**Kick-off: hotel delivery robot**

A rental firm that leases equipment to hotels wants a wheeled indoor courier with one goods bay behind a powered door, and a wall dock that charges it. Night staff load it and it drives to the room alone. Units move from hotel to hotel, get leaned on and knocked by luggage trolleys, and are repaired in a small depot. We plan 3,000 a year.

What it must do:

- Carry 10 kg. A bag 180 wide, 200 deep and 180 mm high must fit. Half a litre of spilled drink must stay in the bay, also in a normal stop.
- Bay floor 500 to 700 mm up, for guests who stand or sit in a wheelchair. The opening door must not reach outside the robot.
- Turn round within a 600 mm circle. Height at most 1.1 m, mass at most 60 kg empty.
- Drive at 1.2 m/s, stop within 700 mm, and never go down a stair.
- Climb 6 degree ramps, hold itself there without power, and cross an 8 mm lift sill from rest, all with full load.
- Run eight hours on a charge at an average of 90 W, and recharge unattended within five hours. The dock takes the usual detachable mains cord (IEC 60320 C13).
- Survive 200 N on the door, 200 N on the top, and a 100 N sideways tug at the closed door's edge.
- Work in the warm, damp air near pools.
- Have an emergency stop. Staff must be able to push a switched-off robot out of the way.
- Let the depot change the battery with the robot standing, and a wheel without opening the bay.

Aim for a works cost of 2,500 euros with the dock. Processes and suppliers are open.

## Design

**What a corridor asks of the drive**

Loaded, I allow 63 kg, or 618 N. A 6° ramp with 3 % rolling resistance asks for 618 × (0.105 + 0.03) = 83 N. On 165 mm tyres that is 3.4 N m a wheel. I check ramps to 7° as a reserve: 94 N and 3.9 N m. A speed of 1.2 m/s is 139 rpm.

Braking at 1.5 m/s² with 0.1 s of delay stops the robot in 0.48 + 0.12 = 0.60 m. Everything heavy must therefore sit low, while the bay must sit high.

**Three layout choices**

| Choice | Option | At the brief's limits | Result |
|---|---|---|---|
| Drive | wheels 100 mm ahead of centre, one rear caster | a 490 mm body sweeps 2 × (245 + 100) = 690 mm | over 600 |
| | wheels on the centre line, four casters | 506 mm, over the charging contacts | chosen |
| Door | hinged | its 304 mm chord swings outside | fails |
| | lifting panel, 287 mm tall | its top rises from 877 to 1,164 mm | over 1,100 |
| | curved door turning about the robot's axis | stays inside the shell | chosen |
| Wheels | rigid | at the ramp's foot they hang 158 × tan 3° = 8.3 mm clear | no grip |
| | sprung, with the casters bolted to the base | 13 mm down, 16 mm up | chosen |

**Keeping the tyres on the floor**

Each wheel is a 24 V, 250 W hub motor: 6.5 N m rated and 13 peak, without gears. Its axle is clamped in a milled carrier, which slides on two 12 mm rods. Two springs of 1.35 N/mm, compressed 47 mm, press down with 127 N. With the wheel's own weight each tyre carries about 168 N, and 133 N at full droop. At a friction of 0.5 that is still 133 N for the pair, against 83 N on the ramp.

At an 8 mm sill the front casters carry (618 − 336) / 2 = 141 N. A 75 mm caster then needs 141 × tan 38° = 111 N, and the tyres give 168 N less the guides' friction. The tyre itself must then climb, which needs a friction of tan 25° = 0.47. That leaves little to spare.

An anti-roll bar of 7.9 mm rod links both carriers, so that the soft springs don't let the body lean.

A spring-applied 4 N m brake in each hub holds the ramp: 618 × sin 6° × 0.0825 / 2 = 2.7 N m.

**Weight below, bay above**

The 9.53 mm steel floor plate weighs about 8 kg and lies 95 mm above the floor. The battery stands between the wheels, from 33 mm up. Four pillars carry a base deck. Above it, a 36 mm space lets the lidar look out through an 11 mm groove between light ring and body, with four 12.7 mm spacers and a few cable bundles crossing it, all behind the lidar. Aluminium posts carry the shelf and the head plate; they are just sawn, tapped and anodised, which serves the cost aim better than a welded frame.

The bay floor lies at 602 mm. The bay is 260 mm wide inside, with 210 mm clear over a 32 mm dam.

**A door that turns inside the body**

The door hangs from two 608 bearings on the robot's axis, 17 mm apart. Its overhang, which I estimate at 0.9 N m, loads each with 0.9 / 0.017 = 53 N. Four rollers guide its foot in a curved track.

A 120 rpm gearmotor turns a 20-tooth pinion in an internal rack at 18:1. The 95° stroke takes 95 / 40 = 2.4 s. The drive gives 2 N m at the door. A 6° slope asks for about 0.1 N m of it and friction takes an unmeasured share. At the door's edge the rated 2 N m is only 10 N, the peak of 4 N m 20 N, and the motor's encoder shows when the door is blocked.

A sprung bolt locks the shut door. A 100 N tug makes 20 N m, or 116 N on the bolt at 172 mm radius; the bolt is rated 500 N.

Near pools a polyamide track or rack would swell. The track is therefore glass-filled PBT and the rack acetal.

The rollers hang from the rack's flange, which bends when someone pushes on the door. With a 3 mm flange I estimate that the rack yields from 250 N, and a 1.5 margin on 200 N asks for 300 N. The flange is therefore 4 mm thick: even in plain proportion that gives 250 × 4 / 3 = 333 N.

**Pieces at 3,000 sets a year**

Thermoformed covers would have cheaper tools, but bosses and seam tongues would be separate bonded pieces. Moulding includes them. Most sheet parts stay on the laser, without dies. The shell bracket is used twelve times, and 36,000 a year pay for a progressive die.

| Pieces | Material | Process and what it asks |
|---|---|---|
| Skirts, shells, cap, liner, bay sill | ABS | moulded; 3 mm walls, draft |
| Door, side strips, crescent window, light ring | PC | moulded; infrared-clear or opal where needed |
| Rack, bar saddles; rollers | acetal | moulded; turned |
| Door track | PBT-GF30 | moulded, holes drilled after shrinkage |
| Floor plate, tray, decks, shelf, head plate, door arm | S235 | laser, tray bent |
| Wheel yokes, axle clamps | S355 | laser; yokes bent, then reamed |
| Brackets, skirt keepers, lidar cradle, strap, motor plate, control panel | DC01 | laser and bend; shell bracket stamped |
| Pillars, scan spacers | 11SMnPb30 | sawn and tapped |
| Posts | 6063-T6 | sawn profile |
| Wheel carriers, pivot housing | 6061-T6 | milled; turned |
| Guide rods; anti-roll bar | hardened shaft steel; 42CrMo4 | ground; bent, then hardened |
| Pivot bush, roller pins | stainless 303 | turned |
| Pinion; contact bars | brass C360; C260 | hobbed; stamped |
| Wheel and dock springs | spring steel | coiled |
| Screen surround; sensor baffle | acrylic; EPDM | laser; moulded |
| Dock housing, contact blocks; dock back | PC-ABS V0; 5052-H32 | moulded; laser and bend |
| Three circuit boards | FR4 | placed and reflowed |

Motors, casters, battery, servo driver, computers, lidar, camera, sensors, screen and charger are bought.

**Seeing stairs, stopping, and leads**

A time-of-flight sensor behind the crescent window looks at the floor 770 mm ahead of the front casters, beyond the 600 mm stop. Four drop sensors guard turning and reversing.

The stop button cuts the door drive and makes the servo driver brake. After 1.3 s a relay cuts the drive supply and the brakes fall in. A held button at the back lifts them, also with the robot switched off.

On ramps the robot keeps to 0.5 m/s and brakes at 0.5 m/s², or the rear casters may lift. The controller sets both limits in the servo driver, so that they also hold after a press on the stop button. Such a stop takes 0.1 + 0.5 / 0.5 = 1.1 s; a relay set to 0.9 s, which is enough on the level, would drop the brakes in at 0.1 m/s.

The pack holds 25.6 V × 30 Ah = 768 Wh. The dock's C14 inlet feeds a 7 A charger, and two sprung bars press on the robot's contacts with 20 N.

High-current drive and battery leads stay in the base; the motors' leads have bows that follow the wheels. The main trunk climbs a rear post, clear of the door, and parts at two plug pairs.

**Building it, and the depot's way in**

Each wheel is built with rods and springs into its two yokes on the bench, and goes up into the floor plate as one unit. Decks, shelf, door, liner and head plate follow from below upward, then battery, computer and covers.

To change the battery, the rear shell, computer and strap come off; the pack lifts and leaves backward. With the robot raised and the skirts off to reach the plugs, a wheel unit comes out downward after four screws and the anti-roll bar's end screws.

**Check against the brief**

| Target | Verdict |
|---|---|
| 10 kg, bag size | bag met: 260 mm wide, 280 deep behind the curved dam across the bag's width, 210 clear height; load to be tested |
| Half a litre kept in | about 0.7 litre in a steady stop; sloshing to be tested |
| Bay floor 500–700 mm | met, 602 |
| Door stays inside | met, it turns at 201.5 mm radius in a body of at least 206 |
| 600 mm circle, 1.1 m high | met, 506 and 980 mm |
| 60 kg | met as drawn, 53 kg by calculation; the larger pack adds about 6.2 / 4 = 1.6 kg, and the wider skirt and its feet are still to be weighed |
| 1.2 m/s, stop in 700 mm | speed met; 600 mm calculated, to be tested |
| Stairs | to be tested |
| 6° ramp, parked hold | met by calculation: 3.4 of 6.5 N m, 2.7 of 4 N m |
| 8 mm sill | to be tested; tyre grip is marginal, so a tread with more grip or a larger tyre must bring a margin |
| Eight hours | missed in service: 8.5 h to empty, but it goes home at 25 %, after 6.4 h; the pack must grow to 90 × 8 / 0.75 = 960 Wh when new, and only sideways, as the lidar sees the dock over it; tray, decks and the motors' leads must make room, and ageing is to be checked |
| Recharge in 5 h | 30 / 7 = 4.3 h with the robot off; missed from empty with computers, screen, lidar, camera and light ring on, as their 40 W take 1.6 A: 30 / 5.4 = 5.6 h; most of them must be switched off in the dock; the final taper and the robot's own draw are to be tested; the larger pack needs a charger that gives more than 37.5 / 5 = 7.5 A on top of that draw, with fuse and leads to suit |
| C13 cord | met |
| 200 N on door | missed, the robot topples; strength to be tested; the rack yields from 333 N by estimate, and a 1.5 margin asks for 300 N |
| 200 N on top | to be tested |
| 100 N tug | bolt met, 116 of 500 N; rack eye to be tested; the robot itself may tip, as 100 N at the door's middle, 0.73 m up, makes 73 N m and it tips from 75 × 0.92 = 69 N m; the wider feet asked for below must hold this too |
| Trolley knocks | not shown; the blow of a loaded trolley on skirt and shells has to be worked out |
| Damp air | missed as drawn: guide rods and springs are bare steel and will rust; the rods need hard chrome, the springs a zinc-flake coat; the rest is to be tested |
| Emergency stop | fitted, with the drive supply cut after 1.3 s; whether its single relay is reliable enough has to be worked out to ISO 13849-1 |
| Pushing by hand | met with a working pack; missed with a dead one, as the brakes resist with about 100 N; they need a socket at the back, through which a portable 24 V pack lifts them; the control panel is full, so the socket's place and its lead have to be worked out |
| Battery and wheel change | met |
| 2,500 euros | not costed; served by laser-cut sheet and sawn posts; a priced parts list is needed before release |

**Tall, narrow and blind to touch**

The changes asked for in the table and in this list aren't yet in the model that follows. Those in the list hold up even a trial among guests, the others delivery to hotels:

- The narrow base tips at roughly 75 to 98 N pushed at 920 mm height, so 200 N on the door topples it. The bay must come down toward 500 mm, and low feet under a wider skirt must carry the support outward: at the lowered door's middle, 0.63 m up, 200 N against the empty robot's 520 N asks for 200 × 0.63 / 520 = 0.24 m all round, and the 600 mm circle leaves 0.30 m. The feet's clearance over ramps and sills, and a push higher on the door, have to be worked out.
- There is no touch bumper. A pressure-sensitive edge round the skirt, left open at the charging contacts and the front sensors' slots, must trip the servo driver's stop input; the speed at which it spares a person has to be tested.

design.py (build123d, millimetres) builds the pieces and their assembly, and ends with product, the parts list, where each made piece names the folder of its shop programs. Its other words: bodies: what moves as one, the first standing still; joins: how the copies of a body hold; joints: a tree, each at 0 in the pose drawn; holds_by: the pair that keeps a setting, or hand, or load; loose: taken away before the rest moves; stops: copies that meet at the end of a range; couples: gears, screws, belts and cables; followers: pushed along until they touch; rolls: how it runs on the floor; springs: their two ends; order: each copy with the way it comes from, and how far; show: about six seconds of the product at work; along: threaded on before the wire is fixed; carries: the load of its use; yearly: how many are made in a year; spec: the ratings, loads, sizes and flows of such a product; drives: what moves each axis; tools: tool points with their payload; harnesses: wires and cables with their ends, holds and runs, cut to length. Part 1 of 4:

FILE: design.py
"""Hotel delivery robot with one bay behind a revolving door, backed onto its charging dock. The door faces -y."""

import functools
import math

from build123d import *


# Stock
WALL = 3  # moulded shells
CORNER_R, ROOT_R = WALL / 2, WALL / 4  # their inside corners, and the roots of their ribs and bosses
FLOOR_T = 9.53  # 3/8 inch
PLATE = 6.35  # 1/4 inch
DECK = 3.04  # 11 gauge
SHEET = 2.28  # 13 gauge
BEND_R = {DECK: 4, SHEET: 3}
PCB = 1.6
CLEAR = {3: 3.4, 4: 4.5, 5: 5.5, 6: 6.6}  # ISO 273 medium
SEAM = 0.5
BOND = 0.1
DRAFT = 1
LEAD_IN = 0.5
EDGE_BREAK = 0.3

# Heights of the frame
CASTER_H, PILLAR_L, SPACER_L, POST_L = 95, 104.3, 36, 315
FLOOR_TOP = CASTER_H + FLOOR_T
BASE_DECK_Z = FLOOR_TOP + PILLAR_L
BASE_DECK_TOP = BASE_DECK_Z + DECK
UPPER_DECK_Z = BASE_DECK_TOP + SPACER_L
UPPER_DECK_TOP = UPPER_DECK_Z + DECK
SHELF_Z = UPPER_DECK_TOP + POST_L
SHELF_TOP = SHELF_Z + DECK
HEAD_Z = SHELF_TOP + POST_L
HEAD_TOP = HEAD_Z + DECK

# Skirt: tangent arcs through rows of radius and height
SKIRT = [(231, 30), (240, 54), (244.5, 86), (243, 211.5)]
SKIRT_SCREW_Z = (70, 153)  # the two round openings take the skirt's screws
TAIL_SCREW_Z = (80, 163)
SKIRT_SLOT_Z, SKIRT_SLOT = (95, 122), (34, 7)  # an infrared sensor looks through the lower slot, an ultrasonic one through the upper
SKIRT_SEAT_Y = 230
WELL_D, WELL_WALL, WELL_FLOOR = 9, 1.8, 3
RIB, RIB_R, RIB_PLAY = 1.8, 236, 0.5  # the ribs that take the floor plate's rim
KEEPER_X, KEEPER_L = 235, 96  # at each seam both halves fork a steel keeper
FORK_Z, FORK_TIP, FORK_PLAY = (122, 190), 1.2, 0.2
SKIRT_FORK, SHELL_FORK = (8, 84, 2.8), (11, 112, 3.3)  # reach inside the keeper's face, length, and thickness at the root

# Light ring; the lidar looks out through the groove between it and the body
RING_R, RING_TOP_R, RING_H, RING_WALL = 243, 235, 15, 2.5
RING_IN_R, RING_FOOT_R, RING_SCREW_R = 217, 204, 210
RING_ARCS, RING_SCREW_ANGLE, RING_LUG = 4, 30, 10
LED_R, LED_W = 229, 10

# Body: a cone that flares in two tangent arcs, as rows of radius and height; the scoop and the face in side view, as y and height
BODY = [(240, 238), (220, 352), (214, 460), (206, 920)]
TAPER = (BODY[2][0] - BODY[3][0]) / (BODY[3][1] - BODY[2][1])
SILL_Z, BIB_R = 603, 207
SCOOP = [(-247, 290), (-224, 338), (-207, 390), (-189, 442), (-173, 505), (-154, SILL_Z)]
FACE_LEAN, BROW_R, JAMB = 3.5, 22, 6
SEAM_Z, SEAM_SLOPE, SEAM_R = 858, 13, 42
CRESCENT_W, CRESCENT_R, CRESCENT_FLANK_R, CRESCENT_SLIT = 146, 64, 180, 2.5
CRESCENT_Z = (397, 442, 458)  # its foot, tips and crown
PANE = 2  # the crescent's even wall
STRIP_W, STRIP_L, STRIP_Z = 30, 354, 580
STRIP_LIP, LIP = 4, 1.4
BRACKET_REACH = 46
SHELL_SCREW_Z = (UPPER_DECK_TOP + BRACKET_REACH, SHELF_Z - BRACKET_REACH)
SHELL_SEATS = {-1: [(166, 115), (166, 86)], 1: [(95, 186), (70, 179)]}  # x and y, low and high; the front shell's screws are driven from behind, outside the posts
BOSS_D, INSERT_D, INSERT_L = 9, 5, 8
FAN_Z, VENT_D, VENT_PITCH, VENT_RINGS = 520, 6, 9, 3
PANEL_Y, PANEL_Z, PANEL_W, PANEL_WINDOW = 188, 835, 152, (116, 50)
PANEL_SCREW = (69, 860)  # x and z of the rear shell's top screws
SIDE_SENSOR_X, SHELL_KEEPER_X, SHELL_FORK_Z = 190, 212, (285, 545)  # at each seam the rear shell forks a keeper and the side sensor's bracket
TONGUE_Z, TONGUE_L, TONGUE_ROOT, TONGUE_W = (335, 388, 772, 812), 8, 44, 3.2  # its tongues lie behind the front shell
CAP_TONGUE_H, CAP_TONGUE_SUNK = 3.2, 0.15  # one more at each top corner lies behind the cap

# Cap: rows of height, half width, half depth and y of the middle, on planes that slope as the seam does
DOME = [*[(z, *[BODY[2][0] - TAPER * (z - BODY[2][1])] * 2, -0.8) for z in (560, 630, 700, 770, 825)],
        (860, 206.5, 207, -0.8), (880, 201, 204.5, -2.5), (900, 189, 200, -7), (920, 171, 192, -14), (940, 146, 180, -24), (958, 115, 164, -36)]
TOP_Z, TOP_SLOPE, RIDGE_R = 936, 18, 7
SURROUND = [(133, -119), (135, -60), (112, 30), (62, 75), (0, 86)]  # half of the black D, in the top face
SURROUND_T, SURROUND_R = 1.5, 12
SCREEN, SCREEN_V = (156, 102), -29
DISPLAY, DISPLAY_PORT_X, DISPLAY_PORT_V, LEDGE = (166, 112, 6), -33, 44, 2.5
NOTCH_D, NOTCH_V = 12, -100
LAP, LAP_T, LAP_PLAY = 6, 1.2, 0.2  # the cap's lip behind the shells
CAP_LEGS = [(s * x, y) for x, y in ((110, -55), (98, 15)) for s in (-1, 1)]  # they rest on the head plate
CAP_SCREWS, CAP_STANDOFF = [(s * x, y) for x, y in ((148, 70), (90, 160)) for s in (-1, 1)], 40  # driven from below, with the rear shell off

# Door
DOOR_Z, DOOR_R, DOOR_TOP_R, DOOR_HALF = 590, 201.5, 199, 49
SHOULDER_Z, SHOULDER_R, CROWN_Z, CROWN_R = 857, 32, 877, 134
DOOR_LIP_R, DOOR_FLANGE_R, FLANGE_FALL = 112, 184, 0.6
GATE_PAD = (3, 3, 0.4)  # half its angle, its width and its height, on the door's lip
DOOR_GAP, DOOR_TRAVEL = 2, 95
BRUSH_H, BRUSH_T, BRUSH_HALF = 8, 3.2, 38
ARM_SCREW_R, ARM_SCREW_ANGLES = 121, (-16, 0, 16)

# Door drive
MODULE, RACK_TEETH, PINION_TEETH, BACKLASH = 1, 360, 20, 0.2
RACK_H, RACK_FLANGE, RACK_RIM_R, RACK_OUT_R, RACK_SPAN = 8, 4, 184, 196, (-52.5, 78.5)
PINION_ANGLE, PINION_W, HUB_D, HUB_L, SHAFT_D, SHAFT_L, SHAFT_FLAT = -48, 9, 14, 14, 6, 18.5, 2.5
ROLLER_R, ROLLER_ANGLES = 190, (-42, -14, 14, 42)
ROLLER_D, ROLLER_TREAD, ROLLER_NECK, ROLLER_L, ROLLER_BORE = 12, 6.5, 9.5, 10.7, 6
PIN_D, PIN_L, PIN_HEAD = 5.92, 11, (9, 1.5)
WIDE_WASHER = (9, 3.2, 0.8)  # ISO 7093 M3
TRACK_WALL, TRACK_H, TRACK_PLAY, TRACK_FLOOR, TRACK_SCREW_R = 2.5, 10, 0.25, 2.6, 175
TRACK_SCREW_ANGLES, TRACK_GATE_D = (40, 14, -4, -24, -59, -80, -107, -134), 6
END_BUFFER = (6, 3)
MAGNET_ANGLE, MAGNET_R, MAGNET, MAGNET_TAB, MAGNET_PRESS = 60, 170, (6, 3), 2.5, 0.1
LOCK_ANGLE, LOCK_R, LOCK_BODY, LOCK_NOSE = 75, 172, (20, 20, 26), (10, 16)
BOLT_D, BOLT_L, BOLT_STROKE, BOLT_PLAY = 6, 25, 6, 1.5
BEARING, BEARING_SPACER = (8, 22, 7), (12, 8.1, 10)  # two 608 bearings stand apart, and keep the overhanging door level
BEARING_PITCH = BEARING[2] + BEARING_SPACER[2]
BEARING_STACK, END_PLAY = BEARING_PITCH + BEARING[2], 0.3
HOUSING_D, HOUSING_H, HOUSING_PCD, HOUSING_BORE, HOUSING_HOLE = 43, 26, 33, 18, 5.5
BUSH_D, BUSH_L, JOURNAL_L, BUSH_THREAD, BUSH_CORE = 12, HEAD_TOP - CROWN_Z + WALL, BEARING_STACK - 0.5, 11, 4.2
MOTOR_HOLES, MOTOR_PILOT, MOTOR_L = [(x, y) for x in (-9, 9) for y in (-9, 9)], 12, 80
MOTOR_PLATE, MOTOR_PLATE_X, MOTOR_WINDOW, MOTOR_SLOTS, MESH_SET = (46, 38), 8, (44, 28), [(12, -26), (12, 26)], 1
SWITCH_H = 12

# Bay liner
BAY_W, BAY_Z, BAY_H, BAY_BACK, BAY_CORNER, BAY_ROOF_Y = 266, SHELF_TOP + 30, 240, 125, 32, -128
BAY_SCREW_Z = (650, 770)
BAY_SILL_R, BAY_SILL_H, BAY_SILL_LIP = 192, 32, 10
BAY_FEET = [(x, y) for x in (-50, 50) for y in (-140, -45, 50)]
LINTEL = [(140, 806), (142, 840), (126, 855), (60, 867)]  # half of it, as x and height
LAMP, LAMP_Z, LAMP_HOLE, LAMP_HOLE_D = (130, 12, 6), 795, (0, 795), 10
AERIAL, AERIAL_X, AERIAL_Z = (14, 70, 0.6), (-80, -28, 28), 765

# Wheels and suspension
WHEEL_D, WHEEL_W, WHEEL_X, RIM_D = 165, 45, 185, 128
AXLE_Z = WHEEL_D / 2
AXLE_D, AXLE_FLATS, AXLE_L = 16, 14, 60
ROD_X, ROD_Y, ROD_Z, ROD_D, ROD_L = 142, 45, 36, 12, 162
ROD_PLAY, ROD_EDGE, SPIGOT_D, SPIGOT_L, SPIGOT_PLAY = 0.08, 0.3, 9, 2.6, 0.03
ROD_WASHER = (17, 6.4, 3)  # DIN 7349 M6: it bridges the spigot's hole, and bears on the yoke with 50 MPa at 8 kN
CARRIER, CARRIER_Z, CARRIER_R = (30, 114, 90), 52, 4  # its bushes stand 69 apart, so that the drive's pull doesn't bind them
CLAMP_L, CLAMP_Y, CLAMP_GAP, KEY_HOLE = 56, 18, 0.5, 8
CLAMP_Z = AXLE_Z - AXLE_FLATS / 2 - PLATE
ARCH = (CLAMP_L + 3, CLAMP_Z + PLATE + CLAMP_GAP - CARRIER_Z)  # between the carrier's legs
CARRIER_TOP = CARRIER_Z + CARRIER[2]
SLIDE_BUSH, BUSH_PRESS = (14, 20), 0.04
BUFFER_D, BUFFER_H, DROOP_BUFFER_H, BUMP_BUFFER_H = 20, 30, 20, 40
TRAY_Z, TRAY_L, TRAY_Y = 30, 192, 82
TRAY_TOP = TRAY_Z + DECK
TRAY_FLANGE_Y, TRAY_SCREW_PITCH = 103, (140, 190)
YOKE_Z, YOKE_W, YOKE_SCREW = ROD_Z + ROD_L, 36, 9
YOKE_Y, FLANGE_Y, FLANGE_SCREW_Y, YOKE_SPLIT = 64, 91, 81, CASTER_H - DECK
# Each tyre carries 168 N, and 133 N at full droop. Loaded, the castors stay down to 1.9 m/s2; the driver brakes at 1.5 on the level.
# On a ramp, which the map and the inertial unit tell, it keeps to 0.5 m/s and brakes at 0.5 m/s2: down 7 degrees that acts as 1.7, and stops it in 300 mm.
SPRING = dict(wire=2, outer=24, active_coils=11, free_length=103, fitted_length=YOKE_Z - CARRIER_TOP)
DROOP = CLAMP_Z - ROD_Z - DROOP_BUFFER_H  # the foot of a 7 degree ramp takes 9.5, a 15 mm step 8.5
BUMP = YOKE_Z - BUMP_BUFFER_H - CARRIER_TOP  # the ramp's crest takes 9.5, a threshold strip 15
# The anti-roll bar lets both wheels rise together, and leads a push from the side to the tyres.
SWAY_D, SWAY_X, SWAY_BEND_R, SWAY_FLAT_L, LINK_H, LINK_THREAD = 7.938, 110, 16, 20, 15, 6  # 5/16 inch rod
SWAY_FLAT, SWAY_TAPER = (1.96 * SWAY_D, 0.4 * SWAY_D), 1.2 * SWAY_D
SADDLE_X, SADDLE_W, SADDLE_H, SADDLE_HOLES, SADDLE_BORE = 88, 10, 6.5, 17, 8.2
SWAY_Y, SWAY_Z = TRAY_Y + SADDLE_H, CLAMP_Z - LINK_H - SWAY_FLAT[1] / 2
CASTER_X, CASTER_Y = 60, 158  # as far fore and aft as they can swivel, side by side, inside the skirt
CASTERS = [(i * CASTER_X, j * CASTER_Y) for j in (-1, 1) for i in (-1, 1)]
CASTER_D, CASTER_W, CASTER_TRAIL, CASTER_PLATE, CASTER_HOLES = 75, 22, 20, (54, 2.5), 42

# Frame
FLOOR_R, BASE_DECK_R, UPPER_DECK_R, SHELF_R = 240, 239, 232.5, 200
FLOOR_Y, UPPER_DECK_Y = SKIRT_SEAT_Y - DECK - 0.6, 224
SHELF_EARS = (412, 30)
PILLARS, PILLAR_D = [(x, y) for y in (-125, 125) for x in (-150, 150)], 12.7
SPACERS = [(s * x, y) for x, y in ((175, -35), (132, 138)) for s in (-1, 1)]
LOWER_POSTS = [(s * x, y) for x, y in ((135, -40), (105, 105)) for s in (-1, 1)]
POST, POST_SLOT, POST_LIP, POST_CORE, POST_THREAD = 20, 6.2, 1.8, 4.2, 12  # 20 x 20 profile, slot 6
REAR_POST_X = 55
UPPER_POSTS = [(-REAR_POST_X, BAY_BACK + POST / 2), (REAR_POST_X, BAY_BACK + POST / 2), (158, 40)]
END_THREAD, THREAD_RUNOUT = 15, 3
YOKE_WINDOW, WHEEL_WINDOW = 2 * (YOKE_Y + BEND_R[DECK] + 1), (51, 174)
HEAD_OUTLINE = [(124, -68), (172, 28), (172, 62), (112, 158), (70, 186)]
BRACKET_W, CAMERA_BRACKET_W, FAN_BRACKET_W, BRACKET_FOOT, BRACKET_EDGE = 40, 58, 70, 28, 8
CLINCH = {3: (4.2, 6.3, 1.5), 4: (5.4, 7.9, 2)}  # hole, body and height
CLINCH_HOLE = CLINCH[4][0]
GROMMET, SMALL_GROMMET = (28, 22), (12, 9.5)  # hole and bore
SIGNAL_WAY, POWER_WAY, LIDAR_WAY, TRUNK_WAY, SWITCH_WAY = (-102, -50), (-56, 172), (-20, -99), (112, 140), (0, -72)  # none crosses the lidar's view of the dock
HEAD_WAY, AERIAL_WAY = (92, 130), (0, 140)
LED_WAY_ANGLE, LED_GAP = -60, 5
MOUNT_W, MOUNT_H = 19, 5

# Battery, sensors and boards
BATTERY, BATTERY_PLAY, BATTERY_LEAD_X, LEAD_NOTCH = (140, 156, 182.5), 0.75, 30, (32, 26)
STRAP, STRAP_PITCH, PAD_L, PAD_T = (180, 30), 164, 120, 6  # the strap squeezes its pad by a quarter
CASE_FLANGE, SOCKET_Z = 4, 18
DRIVER, DRIVER_Y, DRIVER_HOLES = (128, 97, 31), -162, (140, 84)
PHASE_Y, ENCODER_Y, SUPPLY_AT, CAN_AT, HALT_AT = 16, -14, (48, 30), (-48, 30), (48, 10)  # the driver's sockets
LIDAR, LIDAR_Y, LIDAR_Z, LIDAR_HOLES, LIDAR_FOOT_X = (60, 58), -155, 187.5, 46, 58
CAMERA, CAMERA_Y, CAMERA_Z, CAMERA_HOLES, CAMERA_PORT_X = (90, 25, 25), -170, 438, 45, -37
SENSOR, SENSOR_HOLES, SENSOR_EAR, SENSOR_EYE, SENSOR_NECK = (20, 14, 10), 28, 3.5, 12, 4
# The stair sensor looks down through the crescent at the floor 770 mm ahead of the front castors; from 1.2 m/s the robot stops in 600 mm, with 0.1 s of delay.
STAIR_TILT, STAIR_Z, STAIR_TAB, STAIR_SEAT = 30, 421, 33, 27.5
STAIR_EYES, STAIR_EYE_D, STAIR_EYE_Z = 6.5, 2, 7
BAFFLE, BAFFLE_WINDOW, BAFFLE_SQUEEZE = (15, 7.5), (5, 5), 0.45
# The drop sensors lead the castors by 60 mm both ways: they guard turning and reversing, at 0.3 m/s, which takes 45 mm to stop.
DROP_R, DROP_ANGLES = 222, (-26, 26, -154, 154)
HORN = (21, 6.4, 4)  # the ultrasonic sensor's mouth
COMPUTER, COMPUTER_Y, COMPUTER_HOLES = (140, 110, 42), 70, (154, 80)
COMPUTER_PORTS = {"lidar": ("RJ45", 0, -1), "control": ("USB-A", 30, -1), "camera": ("USB-A", -37, -1), "screen": ("RJ45", 45, 1), "supply": ("pluggable 3.81 2", -40, 1)}
SCREEN_PC, SCREEN_PC_Y, SCREEN_PC_HOLES = (100, 70), 75, (92, 62)
SCREEN_PC_PARTS = {"heat sink": ((-12, 2), (40, 32, 10)), "network": ((39.5, -10), (21, 16, 14)), "supply": ((42, 10), (6, 8, 7)), "speaker": ((42, 21), (5, 6, 6)),
                   "display": ((DISPLAY_PORT_X, -24), (26, 5, 6)), "radio": ((0, 28), (56, 10, 3))}
STANDOFF_L, STANDOFF_STUD = 8, 6
BOARDS = {"Power": ((0, 150), (150, 104)), "Control": ((0, -153), (100, 70)), "Door": ((0, -5), (90, 60))}  # middle and size
BOARD_EDGE, BOARD_R = 5, 3
FAN, FAN_Y, FAN_HOLES = (60, 15), 190, 50
STOP_X, POWER_X, SPEAKER_X, SPEAKER_HOLES = -36, 0, 36, 36
STOP_D, POWER_D, SPEAKER_T = 22, 16, 14
POWER_Z, RELEASE_Z = PANEL_Z - 12, PANEL_Z + 12

# Charging contacts
CONTACT_Z, BLOCK, BLOCK_WALL, BLOCK_SCREW_X = 122, (104, 54, 16), 2.5, 38
BAR, BAR_PITCH, BAR_STUD_X = (90, 14), 28, 18
NUT_H, LUG_T, LOCK_WASHER = 3.2, 0.8, (8, 4.3, 0.5)
CONTACT_Y = SKIRT_SEAT_Y + BLOCK[2] + DECK

# Dock
DOCK, DOCK_R, DOCK_EDGE_R = (440, 90, 322), 24, 10
FOOT_D, FOOT_X, FOOT_H, FOOT_DEPTH = 12, 175, (3, 4), (7, 64)  # the front pair is higher by the draft
WALL_PAD, WALL_PADS = (20, 8), [(x, z) for x in (-160, 160) for z in (125, 280)]
KEYHOLE, KEYHOLES = (9, 4.5, 8), [(s * 128, 280) for s in (-1, 1)]  # eye, slot and lift: the dock is let down over two 4 mm pan-head screws in the wall
DOCK_VENT, DOCK_VENTS = (26, 5), (14, DOCK[2] - 60, 15, 2)  # length and width; pitches and counts, across and up
TARGET, TARGET_Z, TARGET_ROOT = (120, 70, 20), 232, 8  # a V in the scan plane, by which the lidar finds the dock's middle and bearing
DOCK_STANDOFF, GUIDE_STANDOFF, GUIDE_L = 75, 75, 10
DOCK_STROKE, DOCK_PRESS = GUIDE_L - WELL_FLOOR, 3  # the robot creeps on 3 mm from where its shunt first sees the charger's wake-up current, and presses with 20 N
DOCK_BLOCK_Y = CONTACT_Y + DECK + BLOCK[2]
DOCK_BACK = DOCK_BLOCK_Y + DOCK_STROKE - DOCK_PRESS + GUIDE_STANDOFF
DOCK_Y, DOCK_Z = DOCK_BACK - DOCK[1], FOOT_H[0] - 0.1
DOCK_MID = DOCK_Z + DOCK[2] / 2
DOCK_SCREWS = [(x, DOCK_MID + z) for x in (-190, 190) for z in (-130, 130)]
DOCK_SPRING = dict(wire=1, outer=11.5, active_coils=18, free_length=100, fitted_length=DOCK_BACK - DOCK_BLOCK_Y)
CHARGER, CHARGER_Z, CHARGER_HOLES = (200, 95, 52), 190, (214, 70)
INLET, INLET_FLANGE, INLET_HOLES = (27, 31, 20), (50, 34, 3), 40  # IEC 60320 C14 with a fuse drawer
INLET_X, INLET_Z, INLET_DEPTH, INLET_TAB = 215.5, 100, 26, (64, 52)
NOTCH_LEAN = 3.5  # the edges of the inlet's notch, along which the mould shuts
EARTH_AT = (165, 60)


def tan(degrees):
    return math.tan(math.radians(degrees))


def around(radius, degrees):
    """x and y on a circle, from the front toward +x."""
    return radius * math.sin(math.radians(degrees)), -radius * math.cos(math.radians(degrees))


def corners(width, depth, x=0, y=0):
    return [(x + i * width / 2, y + j * depth / 2) for j in (-1, 1) for i in (-1, 1)]


def sloped(height, degrees):
    """A plane that rises toward the back."""
    return Plane((0, 0, height), x_dir=(1, 0, 0), z_dir=(0, -tan(degrees), 1))


def upright(y):
    """A plane across the robot that looks toward the front; its axes are x and z."""
    return Plane.XZ.offset(-y)


def board_holes(name):
    (x, y), (width, depth) = BOARDS[name]
    return corners(width - 2 * BOARD_EDGE, depth - 2 * BOARD_EDGE, x, y)


TOP = sloped(TOP_Z, TOP_SLOPE)
NOTCH_AT = TOP.from_local_coords((0, NOTCH_V, -SURROUND_T - WALL))
PINION_AT = around(MODULE * (RACK_TEETH - PINION_TEETH) / 2, PINION_ANGLE)
ROLLERS = [around(ROLLER_R, a) for a in ROLLER_ANGLES]
SWITCH_ANGLES = (MAGNET_ANGLE, MAGNET_ANGLE - DOOR_TRAVEL)
TRACK_RUNOUT = math.degrees(math.asin((ROLLER_D / 2 + END_BUFFER[1]) / ROLLER_R))
TRACK_SPAN = (ROLLER_ANGLES[0] - DOOR_TRAVEL - TRACK_RUNOUT, ROLLER_ANGLES[-1] + TRACK_RUNOUT)
RING_SCREWS = [around(RING_SCREW_R, 360 / RING_ARCS * k + s * RING_SCREW_ANGLE) for k in range(RING_ARCS) for s in (-1, 1)]
ON_FLOOR = (Align.CENTER, Align.CENTER, Align.MIN)
HANGING = (Align.CENTER, Align.CENTER, Align.MAX)
FAR = 320  # past every face of the robot


# The skin: bodies from which the shells are cut


@functools.cache
def turned(which, inset=0, past=0):
    """The skirt's or the body's solid of revolution, inset from its face and run on past its ends."""
    rows = [(r - inset, z) for r, z in {"skirt": SKIRT, "body": BODY}[which]]
    (r0, z0), (r1, z1) = rows[0], rows[-1]
    with BuildPart() as body:
        with BuildSketch(Plane.XZ):
            with BuildLine():
                curve, rest = (ThreePointArc(rows[:3]), rows[3:]) if which == "skirt" else (Line(rows[3], rows[2]), rows[1::-1])
                for row in rest:
                    curve = TangentArc(curve @ 1, row, tangent=curve % 1)
                ends = [(r1, z1 + past), (0, z1 + past), (0, z0 - past), (r0, z0 - past)]
                Polyline([rows[-1], *ends, rows[0]] if past else ends)
            make_face()
        revolve(axis=Axis.Z)
    return body.part


def face_y(z, inset=0):
    """The leaning face of the door jambs and the brow."""
    return SCOOP[-1][0] + inset + (z - SILL_Z) * tan(FACE_LEAN)


def face_meets(height, slope, inset):
    """y and z where that face meets a plane that rises toward the back."""
    y = face_y(height, inset) / (1 - tan(slope) * tan(FACE_LEAN))
    return y, height + y * tan(slope)


@functools.cache
def behind_scoop(inset=0):
    """All that lies behind the scoop and the jambs."""
    rows = [(y + inset, z) for y, z in SCOOP]
    with BuildPart() as body:
        with BuildSketch(Plane.YZ):
            with BuildLine():
                Spline(rows)
                Polyline(rows[-1], (face_y(TOP_Z, inset), TOP_Z), (FAR, TOP_Z), (FAR, 0), (rows[0][0], 0), rows[0])
            make_face()
        extrude(amount=FAR, both=True)
    return body.part


@functools.cache
def under_seam(rise=0):
    """All that lies under the shells' upper edge: the sill, the jambs' seam and the cap's seam."""
    sill, back = SILL_Z + rise, (FAR, SEAM_Z + rise + FAR * tan(SEAM_SLOPE))
    foot = (face_y(sill, JAMB - rise), sill)
    with BuildPart() as body:
        with BuildSketch(Plane.YZ):
            with BuildLine():
                FilletPolyline(foot, face_meets(SEAM_Z + rise, SEAM_SLOPE, JAMB - rise), back, radius=SEAM_R + rise)
                Polyline(back, (FAR, 0), (-FAR, 0), (-FAR, sill), foot)
            make_face()
        extrude(amount=FAR, both=True)
    return body.part


@functools.cache
def trunk(inset=0):
    """The body with its U-shaped scoop, whose floor is a cylinder."""
    with BuildPart() as body:
        add(turned("body", inset, 50 if inset else 0))
        add(behind_scoop(inset), mode=Mode.INTERSECT)
        if inset == WALL:  # the corner behind the scoop's rim
            fillet([e for e in body.edges(Select.NEW) if e.center().Z < BODY[-1][1]], CORNER_R)
        with Locations((0, 0, SCOOP[0][1])):
            Cylinder(BIB_R - inset, SILL_Z + 5 - SCOOP[0][1], align=ON_FLOOR)
    return body.part


@functools.cache
def head(inset=0):
    """The cap's dome, cut by the sloping top, the brow and the jambs' face."""
    top = TOP_Z - inset * math.hypot(1, tan(TOP_SLOPE))
    foot, back = (face_y(DOOR_Z, inset), DOOR_Z), (FAR, top + FAR * tan(TOP_SLOPE))
    with BuildPart() as body:
        for k, (z, half_width, half_depth, y) in enumerate(DOME):
            below, above = DOME[max(k - 1, 0)], DOME[min(k + 1, len(DOME) - 1)]
            side, depth, shift = ((above[i] - below[i]) / (above[0] - below[0]) for i in (1, 2, 3))
            rear, front = (inset * math.hypot(1, depth + s * shift) for s in (1, -1))
            plane = sloped(z, SEAM_SLOPE)
            with BuildSketch(plane):
                with Locations((0, y - (rear - front) / 2)):
                    Ellipse((half_depth - (rear + front) / 2) / plane.z_dir.Z, half_width - inset * math.hypot(1, side), rotation=-90)
        loft()
        with BuildSketch(Plane.YZ):
            with BuildLine():
                FilletPolyline(foot, face_meets(top, TOP_SLOPE, inset), back, radius=BROW_R - inset)
                Polyline(back, (FAR, SILL_Z + 60), foot)
            make_face()
        extrude(amount=FAR, both=True, mode=Mode.INTERSECT)
        if not inset:
            flank = body.faces().sort_by(SortBy.AREA)[-1]
            fillet([e for e in flank.edges() if e.bounding_box().max.Z > SILL_Z + 100], RIDGE_R)
    return body.part


@functools.cache
def drum(grow=0, past=10):
    """The room that the door sweeps, grown or shrunk."""
    foot = (DOOR_R + grow + past * (DOOR_R - DOOR_TOP_R) / (SHOULDER_Z - DOOR_Z), DOOR_Z - past)
    with BuildPart() as body:
        with BuildSketch(Plane.YZ):
            with BuildLine():
                FilletPolyline(foot, (DOOR_TOP_R + grow, SHOULDER_Z + 0.8 * grow), (CROWN_R, CROWN_Z + grow), radius=SHOULDER_R + grow)
                Polyline((CROWN_R, CROWN_Z + grow), (0, CROWN_Z + grow), (0, foot[1]), foot)
            make_face()
        revolve(axis=Axis.Z)
    return body.part


def surround_outline(size=1):
    half = [(size * x, size * v) for x, v in SURROUND]
    with BuildSketch() as sketch:
        with BuildLine():
            bow = Spline([(-x, v) for x, v in half] + half[-2::-1])
            Line(bow @ 1, bow @ 0)
        make_face()
        fillet(sketch.vertices(), SURROUND_R)
    return sketch.sketch


def crescent_outline(grow=0, slit=0):
    """A round chin and two flanks, under a shallow crown."""
    foot, tips, crown = CRESCENT_Z
    crown_r = (CRESCENT_W ** 2 / 4 + (crown - tips) ** 2) / (2 * (crown - tips))
    with BuildSketch() as sketch:
        with BuildLine():
            chin = CenterArc((0, foot + CRESCENT_R), CRESCENT_R + grow, -125, 70)
            flanks = [JernArc(chin @ end, (chin % end) * way, CRESCENT_FLANK_R + grow, 30 * way) for end, way in ((0, -1), (1, 1))]
            Line(flanks[0] @ 1, flanks[1] @ 1)
        make_face()
        with Locations((0, crown - crown_r)):
            Circle(crown_r - slit, mode=Mode.INTERSECT)
        fillet([sketch.vertices().sort_by(Axis.X)[end] for end in (0, -1)], 3 + grow)
    return sketch.sketch


def strip_outline(grow=0):
    with BuildSketch() as sketch:
        with Locations((0, STRIP_Z)):
            SlotOverall(STRIP_L + 2 * grow, STRIP_W + 2 * grow, rotation=90)
    return sketch.sketch


def flared(diameter, length):
    """A boss, well or core pin that widens by the draft from z = 0."""
    return Solid.make_cone(diameter / 2, diameter / 2 + length * tan(DRAFT), length)


def outward(x, y, z):
    """A plane whose normal points along y, away from the middle of the robot."""
    return Plane((x, y, z), x_dir=(1, 0, 0), z_dir=(0, math.copysign(1, y), 0))


def shell_seats(side):
    return [outward(s * x, side * y, z) for (x, y), z in zip(SHELL_SEATS[side], SHELL_SCREW_Z) for s in (-1, 1)]


def panel_seats():
    return [outward(s * PANEL_SCREW[0], PANEL_Y, PANEL_SCREW[1]) for s in (-1, 1)]


def skirt_seats(side):
    return [outward(0, side * SKIRT_SEAT_Y, z) for z in (SKIRT_SCREW_Z if side < 0 else TAIL_SCREW_Z)]


def cap_seats():
    return [Plane((x, y, HEAD_TOP)) for x, y in CAP_LEGS]


def cap_bosses():
    return [Plane((x, y, HEAD_TOP + CAP_STANDOFF)) for x, y in CAP_SCREWS]


def rooted(shapes, blend):
    """Adds ribs or bosses to the part in hand; blend: its builder, if their roots are rounded."""
    add(shapes)
    if blend:
        fillet(blend.edges(Select.NEW), ROOT_R)


def wells(seats, within, depth, blend=None):
    """Sinks a well from the outside of the part in hand down to each seat."""
    rooted([seat * flared(WELL_D + 2 * WELL_WALL, depth) & within for seat in seats], blend)
    add([seat.offset(WELL_FLOOR) * flared(WELL_D, depth) for seat in seats], mode=Mode.SUBTRACT)


def screw_wells(seats, within, depth, blend=None):
    wells(seats, within, depth, blend)
    add([Solid.make_cylinder(CLEAR[4] / 2, WELL_FLOOR, seat) for seat in seats], mode=Mode.SUBTRACT)


def insert_bosses(seats, within, room, depth, blend):
    """Raises a boss for an M4 insert from the inside of the part in hand up to each seat, and cores it down to the wall."""
    taper = depth * tan(0.6)
    rooted([Solid.make_cone(BOSS_D / 2, BOSS_D / 2 + taper, depth, seat) & within for seat in seats], blend)
    add([Solid.make_cylinder(INSERT_D / 2, INSERT_L, seat) for seat in seats], mode=Mode.SUBTRACT)
    add([Solid.make_cone(INSERT_D / 2, INSERT_D / 2 - taper, depth, seat.offset(INSERT_L)) & room for seat in seats], mode=Mode.SUBTRACT)


# Moulded covers


def seam_fork(keeper_x, reach, length, thickness):
    """A level rib at the seam, whose slot slides onto the keeper's edge."""
    tip, root, inside = FORK_TIP / 2, thickness / 2, keeper_x - reach
    half, depth, middle = DECK / 2 + FORK_PLAY, BRACKET_W / 2 + 1, keeper_x - DECK / 2
    with BuildPart() as rib:
        with BuildSketch(Plane.YZ.offset(inside)):
            Polygon((2, -tip), (length, -root), (length, root), (2, tip), align=None)
        extrude(amount=RING_R - inside)
        with BuildSketch():
            flank = [(half + 1, 2), (half + 0.2, 5), (half, depth)]
            Polygon(*[(middle + x, y) for x, y in flank], *[(middle - x, y) for x, y in flank[::-1]], align=None)
            Polygon((inside, 0), (inside + length * tan(DRAFT), 0), (inside, length), align=None)
        extrude(amount=root, both=True, mode=Mode.SUBTRACT)
    return rib.part


def skirt_half(side):
    forks = [Pos(0, 0, z) * Rot(0, 0, 90 - 90 * side) * Rot(0, turn, 0) * seam_fork(KEEPER_X, *SKIRT_FORK) for z in FORK_Z for turn in (0, 180)]
    with BuildPart() as skirt:
        add(turned("skirt"))
        add(turned("skirt", WALL, 50), mode=Mode.SUBTRACT)
        split(bisect_by=outward(0, side * SEAM / 2, 0))
        for start in (-58, 18):
            with BuildSketch(Plane.XZ.rotated((0, 0, side * 90 + start))):
                for z, way in ((CASTER_H - RIB_PLAY, -1), (FLOOR_TOP + RIB_PLAY, 1)):
                    root = FLOOR_R + 2
                    Polygon(*[(RIB_R, z + way * 0.25), (root, z), (root, z + way * RIB), (RIB_R, z + way * (RIB - 0.25))][::way], align=None)
            revolve(axis=Axis.Z, revolution_arc=40)
        add([rib & turned("skirt", WALL / 2, 50) for rib in forks])
        screw_wells(skirt_seats(side), turned("skirt", WALL / 2, 50), 30)
    return skirt.part


def make_front_skirt():
    with BuildPart() as skirt:
        add(skirt_half(-1))
        with BuildSketch(upright(-SKIRT_SEAT_Y)):
            with Locations([(0, z) for z in SKIRT_SLOT_Z]):
                SlotOverall(*SKIRT_SLOT)
        extrude(amount=30, mode=Mode.SUBTRACT)
    return skirt.part


def make_rear_skirt():
    with BuildPart() as skirt:
        add(skirt_half(1))
        with BuildSketch(outward(0, SKIRT_SEAT_Y, CONTACT_Z)):  # window for the charging contacts
            RectangleRounded(BLOCK[0] + 2, BLOCK[1] + 2, 7)
        extrude(amount=30, taper=-DRAFT, mode=Mode.SUBTRACT)
    return skirt.part


def ring_section(inset=0):
    """The light ring's channel, in radius and height."""
    with BuildSketch() as sketch:
        with BuildLine():
            rim = FilletPolyline((RING_R - inset, 0), (RING_R - 1.5 - inset, RING_H - inset), (RING_TOP_R - 5, RING_H - inset), radius=RING_R - RING_TOP_R - inset)
            back = FilletPolyline(rim @ 1, (RING_IN_R + 0.5 + inset, RING_H - inset), (RING_IN_R + inset, 0), radius=3.5 - inset)
            Line(back @ 1, rim @ 0)
        make_face()
    return sketch.sketch


def make_light_ring_arc():
    span = 360 / RING_ARCS - 0.1
    with BuildPart() as arc:
        with BuildSketch(Plane.XZ.rotated((0, 0, -90 - span / 2))):
            add(ring_section())
            add(ring_section(RING_WALL), mode=Mode.SUBTRACT)
        revolve(axis=Axis.Z, revolution_arc=span)
        for side in (-1, 1):  # screw lugs
            with BuildSketch(Plane.XZ.rotated((0, 0, side * RING_SCREW_ANGLE - 90 - RING_LUG / 2))):
                with Locations((RING_FOOT_R, 0)):
                    Rectangle(RING_IN_R + 1 - RING_FOOT_R, RING_WALL, align=Align.MIN)
            revolve(axis=Axis.Z, revolution_arc=RING_LUG)
        with Locations([around(RING_SCREW_R, s * RING_SCREW_ANGLE) for s in (-1, 1)]):
            Hole(CLEAR[3] / 2)
    return arc.part


def make_front_shell():
    with BuildPart() as shell:
        add(trunk())
        add(trunk(WALL), mode=Mode.SUBTRACT)
        split(bisect_by=upright(-SEAM / 2))
        add(under_seam(), mode=Mode.INTERSECT)
        extrude(Plane.YZ * strip_outline(), amount=FAR, both=True, mode=Mode.SUBTRACT)
        extrude(Plane.XZ * crescent_outline(), amount=FAR, dir=(0, -1, 0), mode=Mode.SUBTRACT)
        insert_bosses(shell_seats(-1), trunk(WALL / 2), trunk(WALL + 0.3), 60, shell)
    return shell.part


def panel_recess(grow=0):
    with BuildPart() as recess:
        with BuildSketch(outward(0, PANEL_Y + SEAM, PANEL_Z)):
            RectangleRounded(PANEL_WINDOW[0] + 2 * grow, PANEL_WINDOW[1] + 2 * grow, 10 + grow)
        extrude(amount=30, taper=-3)
    return recess.part


def inside_seam(z):
    """x of the shells' inner face at their seam."""
    return abs(turned("body", WALL, 50).find_intersection_points(Axis((0, 0, z), (0, 1, 0)))[0][0].Y)


def seam_tongue(low, high, sunk=WALL):
    """A rib that grows out of the rear shell's wall and reaches past the seam, with a lead-in."""
    wall, rise = inside_seam(high), (TONGUE_L + TONGUE_ROOT) * tan(0.6)
    face = wall - LAP_PLAY
    with BuildPart() as tongue:
        with BuildSketch(Plane.YZ):
            Polygon((-TONGUE_L, low), (TONGUE_ROOT, low - rise), (TONGUE_ROOT, high + rise), (-TONGUE_L, high), align=None)
        extrude(amount=FAR)
        with BuildSketch():
            Polygon((wall - TONGUE_W, -TONGUE_L), (face - 1, -TONGUE_L), (face - 0.1, 3 - TONGUE_L), (face, SEAM / 2),
                    (wall + sunk, SEAM / 2), (wall + sunk + rise, TONGUE_ROOT), (wall - TONGUE_W - rise, TONGUE_ROOT), align=None)
        extrude(amount=TOP_Z, mode=Mode.INTERSECT)
    return tongue.part


def shell_fork(keeper_x, z):
    """Behind the side strip, its outer prong stands clear of the strip's lip."""
    with BuildPart() as rib:
        add(Pos(0, 0, z) * seam_fork(keeper_x, *SHELL_FORK))
        if abs(z - STRIP_Z) < STRIP_L / 2:
            x, y = inside_seam(z) - 2 * LIP, STRIP_W / 2 + STRIP_LIP + 1
            with BuildSketch():
                Polygon((x - 1, 0), (FAR, 0), (FAR, y), (x, y), align=None)
            extrude(amount=TOP_Z, mode=Mode.SUBTRACT)
    return rib.part


def make_rear_shell():
    """Six screws hold its back; as it slides on, each side edge takes hold of the frame, the front shell and the cap."""
    holds = [shell_fork(x, z) for x, z in zip((SHELL_KEEPER_X, SIDE_SENSOR_X), SHELL_FORK_Z)]
    holds += [seam_tongue(SEAM_Z, SEAM_Z + CAP_TONGUE_H, CAP_TONGUE_SUNK)]
    tongues, within = [seam_tongue(z, z + RIB) for z in TONGUE_Z], turned("body", WALL / 2, 50)
    with BuildPart() as shell:
        add(turned("body"))
        add(turned("body", WALL, 50), mode=Mode.SUBTRACT)
        split(bisect_by=outward(0, SEAM / 2, 0))
        add(under_seam(), mode=Mode.INTERSECT)
        extrude(Plane.YZ * strip_outline(), amount=FAR, both=True, mode=Mode.SUBTRACT)
        add([rib & within for tongue in tongues for rib in (tongue, tongue.mirror(Plane.YZ))])
        rooted([rib & within for hold in holds for rib in (hold, hold.mirror(Plane.YZ))], shell)
        screw_wells(shell_seats(1) + panel_seats(), within, 40, shell)
        rooted(panel_recess(2) & within, shell)
        add(panel_recess(), mode=Mode.SUBTRACT)
        with BuildSketch(outward(0, FAN_Y, FAN_Z)):
            for ring in range(VENT_RINGS + 1):
                with PolarLocations(ring * VENT_PITCH, max(6 * ring, 1)):
                    Circle(VENT_D / 2)
        extrude(amount=40, mode=Mode.SUBTRACT)
    return shell.part


def cap_lip():
    """It backs the shells' upper edges, and they hold the jambs by it."""
    with BuildPart() as lip:
        add(turned("body", WALL + LAP_PLAY, 100))
        add(turned("body", WALL + LAP_PLAY + LAP_T, 100), mode=Mode.SUBTRACT)
        add(under_seam(SEAM), mode=Mode.INTERSECT)
        add(under_seam(-LAP), mode=Mode.SUBTRACT)
        split(bisect_by=upright(face_y(SILL_Z, WALL + LAP_PLAY)), keep=Keep.BOTTOM)
    return lip.part


def screen_pocket(depth, width, length, height, shift=0):
    """A drafted block that stands upright on a plane under the top face."""
    with BuildPart() as block:
        with BuildSketch(TOP.offset(-depth)):
            with Locations((0, SCREEN_V + shift)):
                RectangleRounded(width, length, 2)
        extrude(amount=height, dir=(0, 0, 1), taper=-DRAFT)
    return block.part


def tongue_pockets(grow=0):
    """The room in the cap for the rear shell's top tongues."""
    with BuildPart() as block:
        with BuildSketch(Plane.XY.offset(SEAM_Z + CAP_TONGUE_H + 1 + grow)), Locations((0, (TONGUE_ROOT - TONGUE_L) / 2)):
            Rectangle(2 * (inside_seam(SEAM_Z) + SEAM + grow), TONGUE_ROOT + TONGUE_L + 2 + 2 * grow)
        extrude(amount=-3 * LAP, taper=-DRAFT)
    return block.part


def cap_moulding():
    seat = SURROUND_T + DISPLAY[2]
    with BuildPart() as room:
        add(head(WALL) & turned("body", WALL + LAP_PLAY + LAP_T, 100))
        flanks = room.faces().filter_by(lambda f: f.geom_type in (GeomType.BSPLINE, GeomType.CONE))
        ridge = flanks.edges() & (room.faces() - flanks).edges()
        fillet([e for e in ridge if e.bounding_box().max.Z > SILL_Z + 100], RIDGE_R - WALL)
    with BuildPart() as cap:
        add(head())
        add(room.part, mode=Mode.SUBTRACT)
        add(under_seam(SEAM), mode=Mode.SUBTRACT)
        add(cap_lip())
        add(tongue_pockets(), mode=Mode.SUBTRACT)
        add(drum(DOOR_GAP).split(upright(-DOOR_LIP_R)), mode=Mode.SUBTRACT)
        extrude(TOP.offset(-SURROUND_T - WALL) * surround_outline(1.03), amount=SURROUND_T + 0.5, dir=(0, 0, 1))
        wells(cap_seats(), head(WALL - 0.5), 70, cap)
        insert_bosses(cap_bosses(), head(WALL - 0.5), head(WALL + 0.3), 50, cap)
        extrude(TOP.offset(-SURROUND_T) * surround_outline(1.006), amount=5, dir=(0, 0, 1), mode=Mode.SUBTRACT)
        add(screen_pocket(seat + LEDGE, DISPLAY[0] + 6, DISPLAY[1] + 8.5, 7, -1.8))  # the display lies on a ledge
        add(screen_pocket(seat, DISPLAY[0] + 1.5, DISPLAY[1] + 3.5, 12, -1), mode=Mode.SUBTRACT)
        add(screen_pocket(seat + WALL, *SCREEN, 5), mode=Mode.SUBTRACT)
    return cap.part


def make_top_cap():
    with BuildPart() as cap:
        add(cap_moulding())
        with Locations(NOTCH_AT):  # a notch to push the surround out by
            Cylinder(NOTCH_D / 2, 16, mode=Mode.SUBTRACT)
    return cap.part


def make_screen_surround():
    with BuildPart() as surround:
        with BuildSketch():
            add(surround_outline())
            with Locations((0, SCREEN_V)):
                RectangleRounded(SCREEN[0] + SEAM, SCREEN[1] + SEAM, 1, mode=Mode.SUBTRACT)
        extrude(amount=SURROUND_T)
    return surround.part


def door_moulding():
    """The shoulder curls in to a lip for the arm; a drafted flange at the foot takes the rack."""
    lip, flange = CROWN_Z - WALL, DOOR_Z + WALL
    with BuildPart() as door:
        with BuildSketch(Plane.XZ.rotated((0, 0, -90 - DOOR_HALF))) as section:
            with BuildLine():
                face = FilletPolyline((DOOR_R, DOOR_Z + FLANGE_FALL), (DOOR_TOP_R, SHOULDER_Z), (CROWN_R, CROWN_Z), radius=SHOULDER_R)
                back = FilletPolyline((CROWN_R, lip), (DOOR_TOP_R - WALL, SHOULDER_Z - 0.8 * WALL), (DOOR_R - WALL, flange + FLANGE_FALL), radius=SHOULDER_R - WALL)
                Polyline(face @ 1, (DOOR_LIP_R, CROWN_Z), (DOOR_LIP_R, lip), back @ 0)
                Polyline(back @ 1, (DOOR_FLANGE_R, flange), (DOOR_FLANGE_R, DOOR_Z), face @ 0)
            make_face()
            for corner, radius in ((back @ 1, CORNER_R), (face @ 0, CORNER_R + WALL)):  # behind the sill
                fillet(section.vertices().sort_by_distance(corner)[0], radius)
        revolve(axis=Axis.Z, revolution_arc=2 * DOOR_HALF)
        with Locations([(x, y, flange) for x, y in ROLLERS]):  # level seats for the screws
            Cylinder(3.5, FLANGE_FALL, align=ON_FLOOR)
        with BuildSketch(Plane.XY.offset(CROWN_Z)):  # the gate is trimmed flush with this pad, which touches nothing
            add(sector(DOOR_LIP_R, DOOR_LIP_R + GATE_PAD[1], (-GATE_PAD[0], GATE_PAD[0])))
        extrude(amount=GATE_PAD[2], dir=(0, 0, 1))
    return door.part


def make_door():
    with BuildPart() as door:
        add(door_moulding())
        with Locations([(*around(ARM_SCREW_R, a), CROWN_Z - WALL) for a in ARM_SCREW_ANGLES]):
            Cylinder(CLEAR[3] / 2, WALL, align=ON_FLOOR, mode=Mode.SUBTRACT)
        with Locations([(x, y, DOOR_Z) for x, y in ROLLERS]):
            Cylinder(CLEAR[3] / 2, 2 * WALL, align=ON_FLOOR, mode=Mode.SUBTRACT)
    return door.part


def crescent_layer(grow, slit, r0, r1):
    """The crescent's outline between two radii, with draft."""
    with BuildPart() as layer:
        with BuildSketch():
            Circle(r1)
            Circle(r0, mode=Mode.SUBTRACT)
        extrude(amount=SILL_Z)
        extrude(upright(20 - BIB_R) * crescent_outline(grow, slit), amount=21, dir=(0, -1, 0), taper=DRAFT, mode=Mode.INTERSECT)
    return layer.part


def make_crescent_window():
    """Flush with the scoop's floor, with a slit along its top; its lip is bonded behind the shell. Pane, rim and lip have one thickness."""
    inner = BIB_R - WALL - BOND
    with BuildPart() as window:
        add(crescent_layer(-0.2, CRESCENT_SLIT, inner - PANE, BIB_R))
        add(crescent_layer(2.5, CRESCENT_SLIT, inner - PANE, inner))
        add(crescent_layer(-0.2 - PANE, CRESCENT_SLIT + PANE, inner - 2 * PANE, BIB_R - PANE), mode=Mode.SUBTRACT)
    return window.part


def make_side_strip():
    """Infrared-clear; it bridges the shells' seam, with a lip behind both."""
    with BuildPart() as strip:
        for grow, inset in ((-0.3, 0), (STRIP_LIP, WALL + BOND)):
            with BuildPart():
                extrude(Plane.YZ * strip_outline(grow), amount=FAR)
                add(turned("body", inset), rotation=(0, 0, 90), mode=Mode.INTERSECT)
        add(turned("body", WALL + BOND + LIP), rotation=(0, 0, 90), mode=Mode.SUBTRACT)
        with BuildPart(mode=Mode.SUBTRACT):
            extrude(Plane.YZ * strip_outline(-2.3), amount=FAR)
            add(turned("body", 2.2), rotation=(0, 0, 90), mode=Mode.INTERSECT)
    return strip.part


@functools.cache
def bay(inset=0):
    """The bay as a tub that opens forward: a level floor, and the draft of floor and roof both on the roof."""
    with BuildPart() as tub:
        for y in (BAY_BACK - inset, -FAR):
            flare = 2 * (BAY_BACK - y) * tan(DRAFT)
            with BuildSketch(upright(y)):
                with Locations((0, BAY_Z + inset)):
                    Rectangle(BAY_W + flare - 2 * inset, BAY_H + flare - 2 * inset, align=(Align.CENTER, Align.MIN))
        loft(ruled=True)
        fillet([e for e in tub.edges() if e.center().Y > 1 - FAR], BAY_CORNER - inset)
    return tub.part


def bay_mouth(inset=0):
    """What the liner is trimmed to: inside the door's path, and behind the brow."""
    with BuildPart() as room:
        with Locations((0, 0, SHELF_Z - 50)):
            Cylinder(DOOR_TOP_R - 2 * WALL - inset, POST_L + 120, align=ON_FLOOR, rotation=(0, 0, 90))
        with BuildSketch(Plane.YZ):
            Polygon((BAY_ROOF_Y + inset, TOP_Z + 50), (-FAR, TOP_Z + 50), (-FAR, BAY_Z + 20), (BAY_ROOF_Y + inset, BAY_Z + BAY_H - 35), align=None)
        extrude(amount=FAR, both=True, mode=Mode.SUBTRACT)
    return room.part

def make_bay_liner():
    with BuildPart() as liner:
        add(bay())
        add(bay_mouth(), mode=Mode.INTERSECT)
        with BuildSketch(upright(BAY_ROOF_Y)):  # a lintel shuts the gap under the brow
            Polygon(*LINTEL, *[(-x, z) for x, z in LINTEL[::-1]], align=None)
        extrude(amount=-WALL, taper=2 * DRAFT)
        fillet([e for e in liner.edges(Select.NEW) if abs(e.center().Y - BAY_ROOF_Y - WALL) < 0.01 and e.center().Z > LINTEL[0][1] + 1], CORNER_R)
        add(bay(WALL), mode=Mode.SUBTRACT)
        rim = liner.faces().sort_by(Axis.Y)[0]  # rounded where hands pass
        fillet([e for e in rim.edges() if e.length > 10 and bay(WALL - 0.1).is_inside(e @ 0.5)], 0.6)
        with BuildSketch(upright(BAY_BACK)):
            with Locations([(s * REAR_POST_X, z) for s in (-1, 1) for z in BAY_SCREW_Z]):
                Circle(CLEAR[4] / 2)
            with Locations(LAMP_HOLE):
                Circle(LAMP_HOLE_D / 2)
        extrude(amount=2 * WALL, mode=Mode.SUBTRACT)
    return liner.part


def make_bay_sill():
    """Cemented across the liner's mouth: half a litre of a spilled drink stays behind it in a stop at 1.5 m/s2, and its lip turns the wave back."""
    foot, top, lean = BAY_Z + WALL - 1, BAY_Z + WALL + BAY_SILL_H, BAY_SILL_H * tan(1.5)
    brow, lip = BAY_SILL_R - lean, BAY_SILL_R - BAY_SILL_LIP
    with BuildPart() as sill:
        with BuildSketch(Plane.XZ.rotated((0, 0, -90 - DOOR_HALF))) as section:
            Polygon((BAY_SILL_R - WALL, foot), (BAY_SILL_R, foot), (brow, top), (lip, top), (lip, top - WALL), (brow - WALL, top - WALL), align=None)
            chamfer(section.vertices().group_by(Axis.Y)[-1], 1)
        revolve(axis=Axis.Z, revolution_arc=2 * DOOR_HALF)
        add(bay(WALL), mode=Mode.INTERSECT)
    return sill.part


@functools.cache
def dock_body(inset=0):
    with BuildPart() as body:
        with BuildSketch(upright(DOCK_BACK)):
            with Locations((0, DOCK_MID)):
                RectangleRounded(DOCK[0] - 2 * inset, DOCK[2] - 2 * inset, DOCK_R - inset)
        extrude(amount=DOCK[1] - inset, taper=DRAFT)
        fillet(body.faces().sort_by(Axis.Y)[0].edges(), DOCK_EDGE_R - inset)
    return body.part


def dock_target(grow=0):
    """The V that is sunk into the dock's face, grown toward the inside."""
    width, height, depth = TARGET
    with BuildPart() as vee:
        with BuildSketch():
            flank = [(width / 2, DOCK_Y - 1), (width / 2, DOCK_Y + grow), (TARGET_ROOT / 2, DOCK_Y + depth + grow)]
            Polygon(*flank, *[(-x, y) for x, y in flank[::-1]], align=None)
        extrude(amount=DOCK[2])
        with BuildSketch(outward(0, DOCK_Y, TARGET_Z)):
            Rectangle(2 * width, height + 2 * grow)
        extrude(amount=2 * depth, taper=5 * DRAFT, mode=Mode.INTERSECT)
        if not grow:
            fillet([e for e in vee.edges() if e.center().Y > DOCK_Y + 1 and abs(e.center().Z - TARGET_Z) > 1], CORNER_R)
    return vee.part


def inlet_notch():
    """The room for the mains inlet in the housing's side; it widens toward the rim."""
    depth = INLET_DEPTH + INLET_FLANGE[1] / 2 + 1
    with BuildPart() as notch:
        for y, flare in ((DOCK_BACK - depth, 0), (DOCK_BACK, 2 * depth * tan(NOTCH_LEAN))):
            with BuildSketch(upright(y)), Locations((DOCK[0] / 2, INLET_Z)):
                Rectangle(4 * WALL + flare, INLET_FLANGE[0] + 2 + flare)
        loft(ruled=True)
    return notch.part


def make_dock_housing():
    seats = [upright(DOCK_BACK - DOCK_STANDOFF) * Pos(x, z) for x, z in DOCK_SCREWS]
    boss = DOCK[1] - DOCK_STANDOFF - WALL
    with BuildPart() as room:
        add(dock_body(WALL))
        add(dock_target(WALL), mode=Mode.SUBTRACT)
        fillet(room.edges(Select.NEW).sort_by(SortBy.LENGTH)[-2:], CORNER_R)
    with BuildPart() as housing:
        add(dock_body())
        add([room.part, dock_target()], mode=Mode.SUBTRACT)
        with Locations(seats):
            add(flared(BOSS_D, boss))
        fillet([e for e in housing.edges(Select.LAST) if abs(e.center().Y - DOCK_Y - WALL) < 0.01], ROOT_R)
        with Locations(seats):
            Cylinder(INSERT_D / 2, boss, align=ON_FLOOR, mode=Mode.SUBTRACT)
        with BuildSketch(outward(0, DOCK_Y, CONTACT_Z)):
            RectangleRounded(BLOCK[0] + 2, BLOCK[1] + 2, 7)
        extrude(amount=WALL, mode=Mode.SUBTRACT)
        add(inlet_notch(), mode=Mode.SUBTRACT)
    return housing.part


# Sheet metal


def circles(diameter, places, mode=Mode.ADD):
    """Circles in the sketch in hand."""
    with Locations([tuple(p)[:2] for p in places]):
        Circle(diameter / 2, mode=mode)


def holes(diameter, places):
    circles(diameter, places, Mode.SUBTRACT)


def folded(path, thickness, width):
    """Sheet bent along a middle line given in y and z."""
    with BuildPart() as sheet:
        with BuildSketch(Plane.YZ):
            with BuildLine():
                middle = FilletPolyline(path, radius=BEND_R[thickness] + thickness / 2, mode=Mode.PRIVATE)
                sides = [[[e @ t + (e % t).cross(Vector(0, 0, s * thickness / 2)) for t in (0, 0.5, 1)] for e in middle.edges()] for s in (-1, 1)]
                for side in sides:
                    for edge, points in zip(middle.edges(), side):
                        Line(points[::2]) if edge.geom_type == GeomType.LINE else ThreePointArc(points)
                for end in (0, 1):
                    across = (middle % end).cross(Vector(0, 0, thickness / 2))
                    Line(middle @ end - across, middle @ end + across)
            make_face()
        extrude(amount=width / 2, both=True)
    return sheet.part


def hat(half_span, half_length, flange_z, crown_z):
    """The middle line of a hat section."""
    return [(-half_length, flange_z), (-half_span, flange_z), (-half_span, crown_z), (half_span, crown_z), (half_span, flange_z), (half_length, flange_z)]


def foot_screws(width, place=Location()):
    return [place * Pos(s * (width / 2 - BRACKET_EDGE), BRACKET_EDGE - BRACKET_FOOT, DECK) for s in (-1, 1)]


def angle(width, height, *tab):
    """An angle bracket: its foot lies on z = 0, and its face, at y = 0, looks along +y. tab: where a tab that is bent from its end reaches."""
    with BuildPart() as bracket:
        add(folded([(-BRACKET_FOOT, DECK / 2), (-DECK / 2, DECK / 2), (-DECK / 2, height), *tab], DECK, width))
        with Locations(foot_screws(width)):
            Hole(CLEAR[3] / 2)
    return bracket.part


def hung(x, y, z, looks):
    """Where an angle bracket hangs under a deck; looks: the bearing of its face from the front."""
    return Pos(x, y, z) * Rot(0, 0, looks) * Rot(180, 0, 0)


def radial(radius, degrees, z=0):
    """A place on a circle, with x along the circle and y toward its middle."""
    return Pos(*around(radius, degrees), z) * Rot(0, 0, degrees)


def pair(place, pitch, z=0):
    return [place * Pos(s * pitch / 2, 0, z) for s in (-1, 1)]


def spots(places):
    return [p.position for p in places]


LOW_BRACKETS = [Pos(seat.origin.X, seat.origin.Y, UPPER_DECK_TOP) * Rot(0, 0, 90 - 90 * side) for side in (-1, 1) for seat in shell_seats(side)[:2]]
HIGH_BRACKETS = [hung(seat.origin.X, seat.origin.Y, SHELF_Z, 90 + 90 * side) for side in (-1, 1) for seat in shell_seats(side)[2:]]
SIDE_BRACKETS = [hung(s * SIDE_SENSOR_X, 0, SHELF_Z, 90 * s) for s in (-1, 1)]
SHELL_KEEPERS = [Pos(s * SHELL_KEEPER_X, 0, UPPER_DECK_TOP) * Rot(0, 0, -90 * s) for s in (-1, 1)]
NOSE_AT, TAIL_AT = hung(0, -SKIRT_SEAT_Y, BASE_DECK_Z, 0), hung(0, SKIRT_SEAT_Y, BASE_DECK_Z, 180)
KEEPERS_AT = [hung(s * KEEPER_X, 0, BASE_DECK_Z, 90 * s) for s in (-1, 1)]
CAMERA_AT, FAN_AT, PANEL_AT = hung(0, CAMERA_Y, SHELF_Z, 0), hung(0, FAN_Y, SHELF_Z, 180), hung(0, PANEL_Y, HEAD_Z, 180)
STAIR_BEND = Pos(0, -DECK / 2, SHELF_Z - STAIR_Z) * Rot(STAIR_TILT, 0, 0)  # on the camera bracket, with y along its tab
STAIR_PLACE = STAIR_BEND * Pos(0, STAIR_SEAT, -DECK / 2) * Rot(0, 180, 0)
STAIR_AT = CAMERA_AT * STAIR_PLACE
BAFFLE_AT = STAIR_AT * Pos(0, SENSOR[1] / 2, SENSOR[2] - BAFFLE[1] / 2) * Rot(-90, 0, 0)
LOCK_AT = Pos(*around(LOCK_R, LOCK_ANGLE), SHELF_Z)
MOTOR_AT = Pos(*PINION_AT, SHELF_Z - SHEET) * Rot(0, 0, PINION_ANGLE + 90)
SWITCHES_AT = [radial(MAGNET_R, a, SHELF_TOP) for a in SWITCH_ANGLES]
DROPS_AT = [radial(DROP_R, a, FLOOR_TOP) for a in DROP_ANGLES]
RODS = corners(2 * ROD_X, 2 * ROD_Y)
CASTER_SCREWS = [p for x, y in CASTERS for p in corners(CASTER_HOLES, CASTER_HOLES, x, y)]
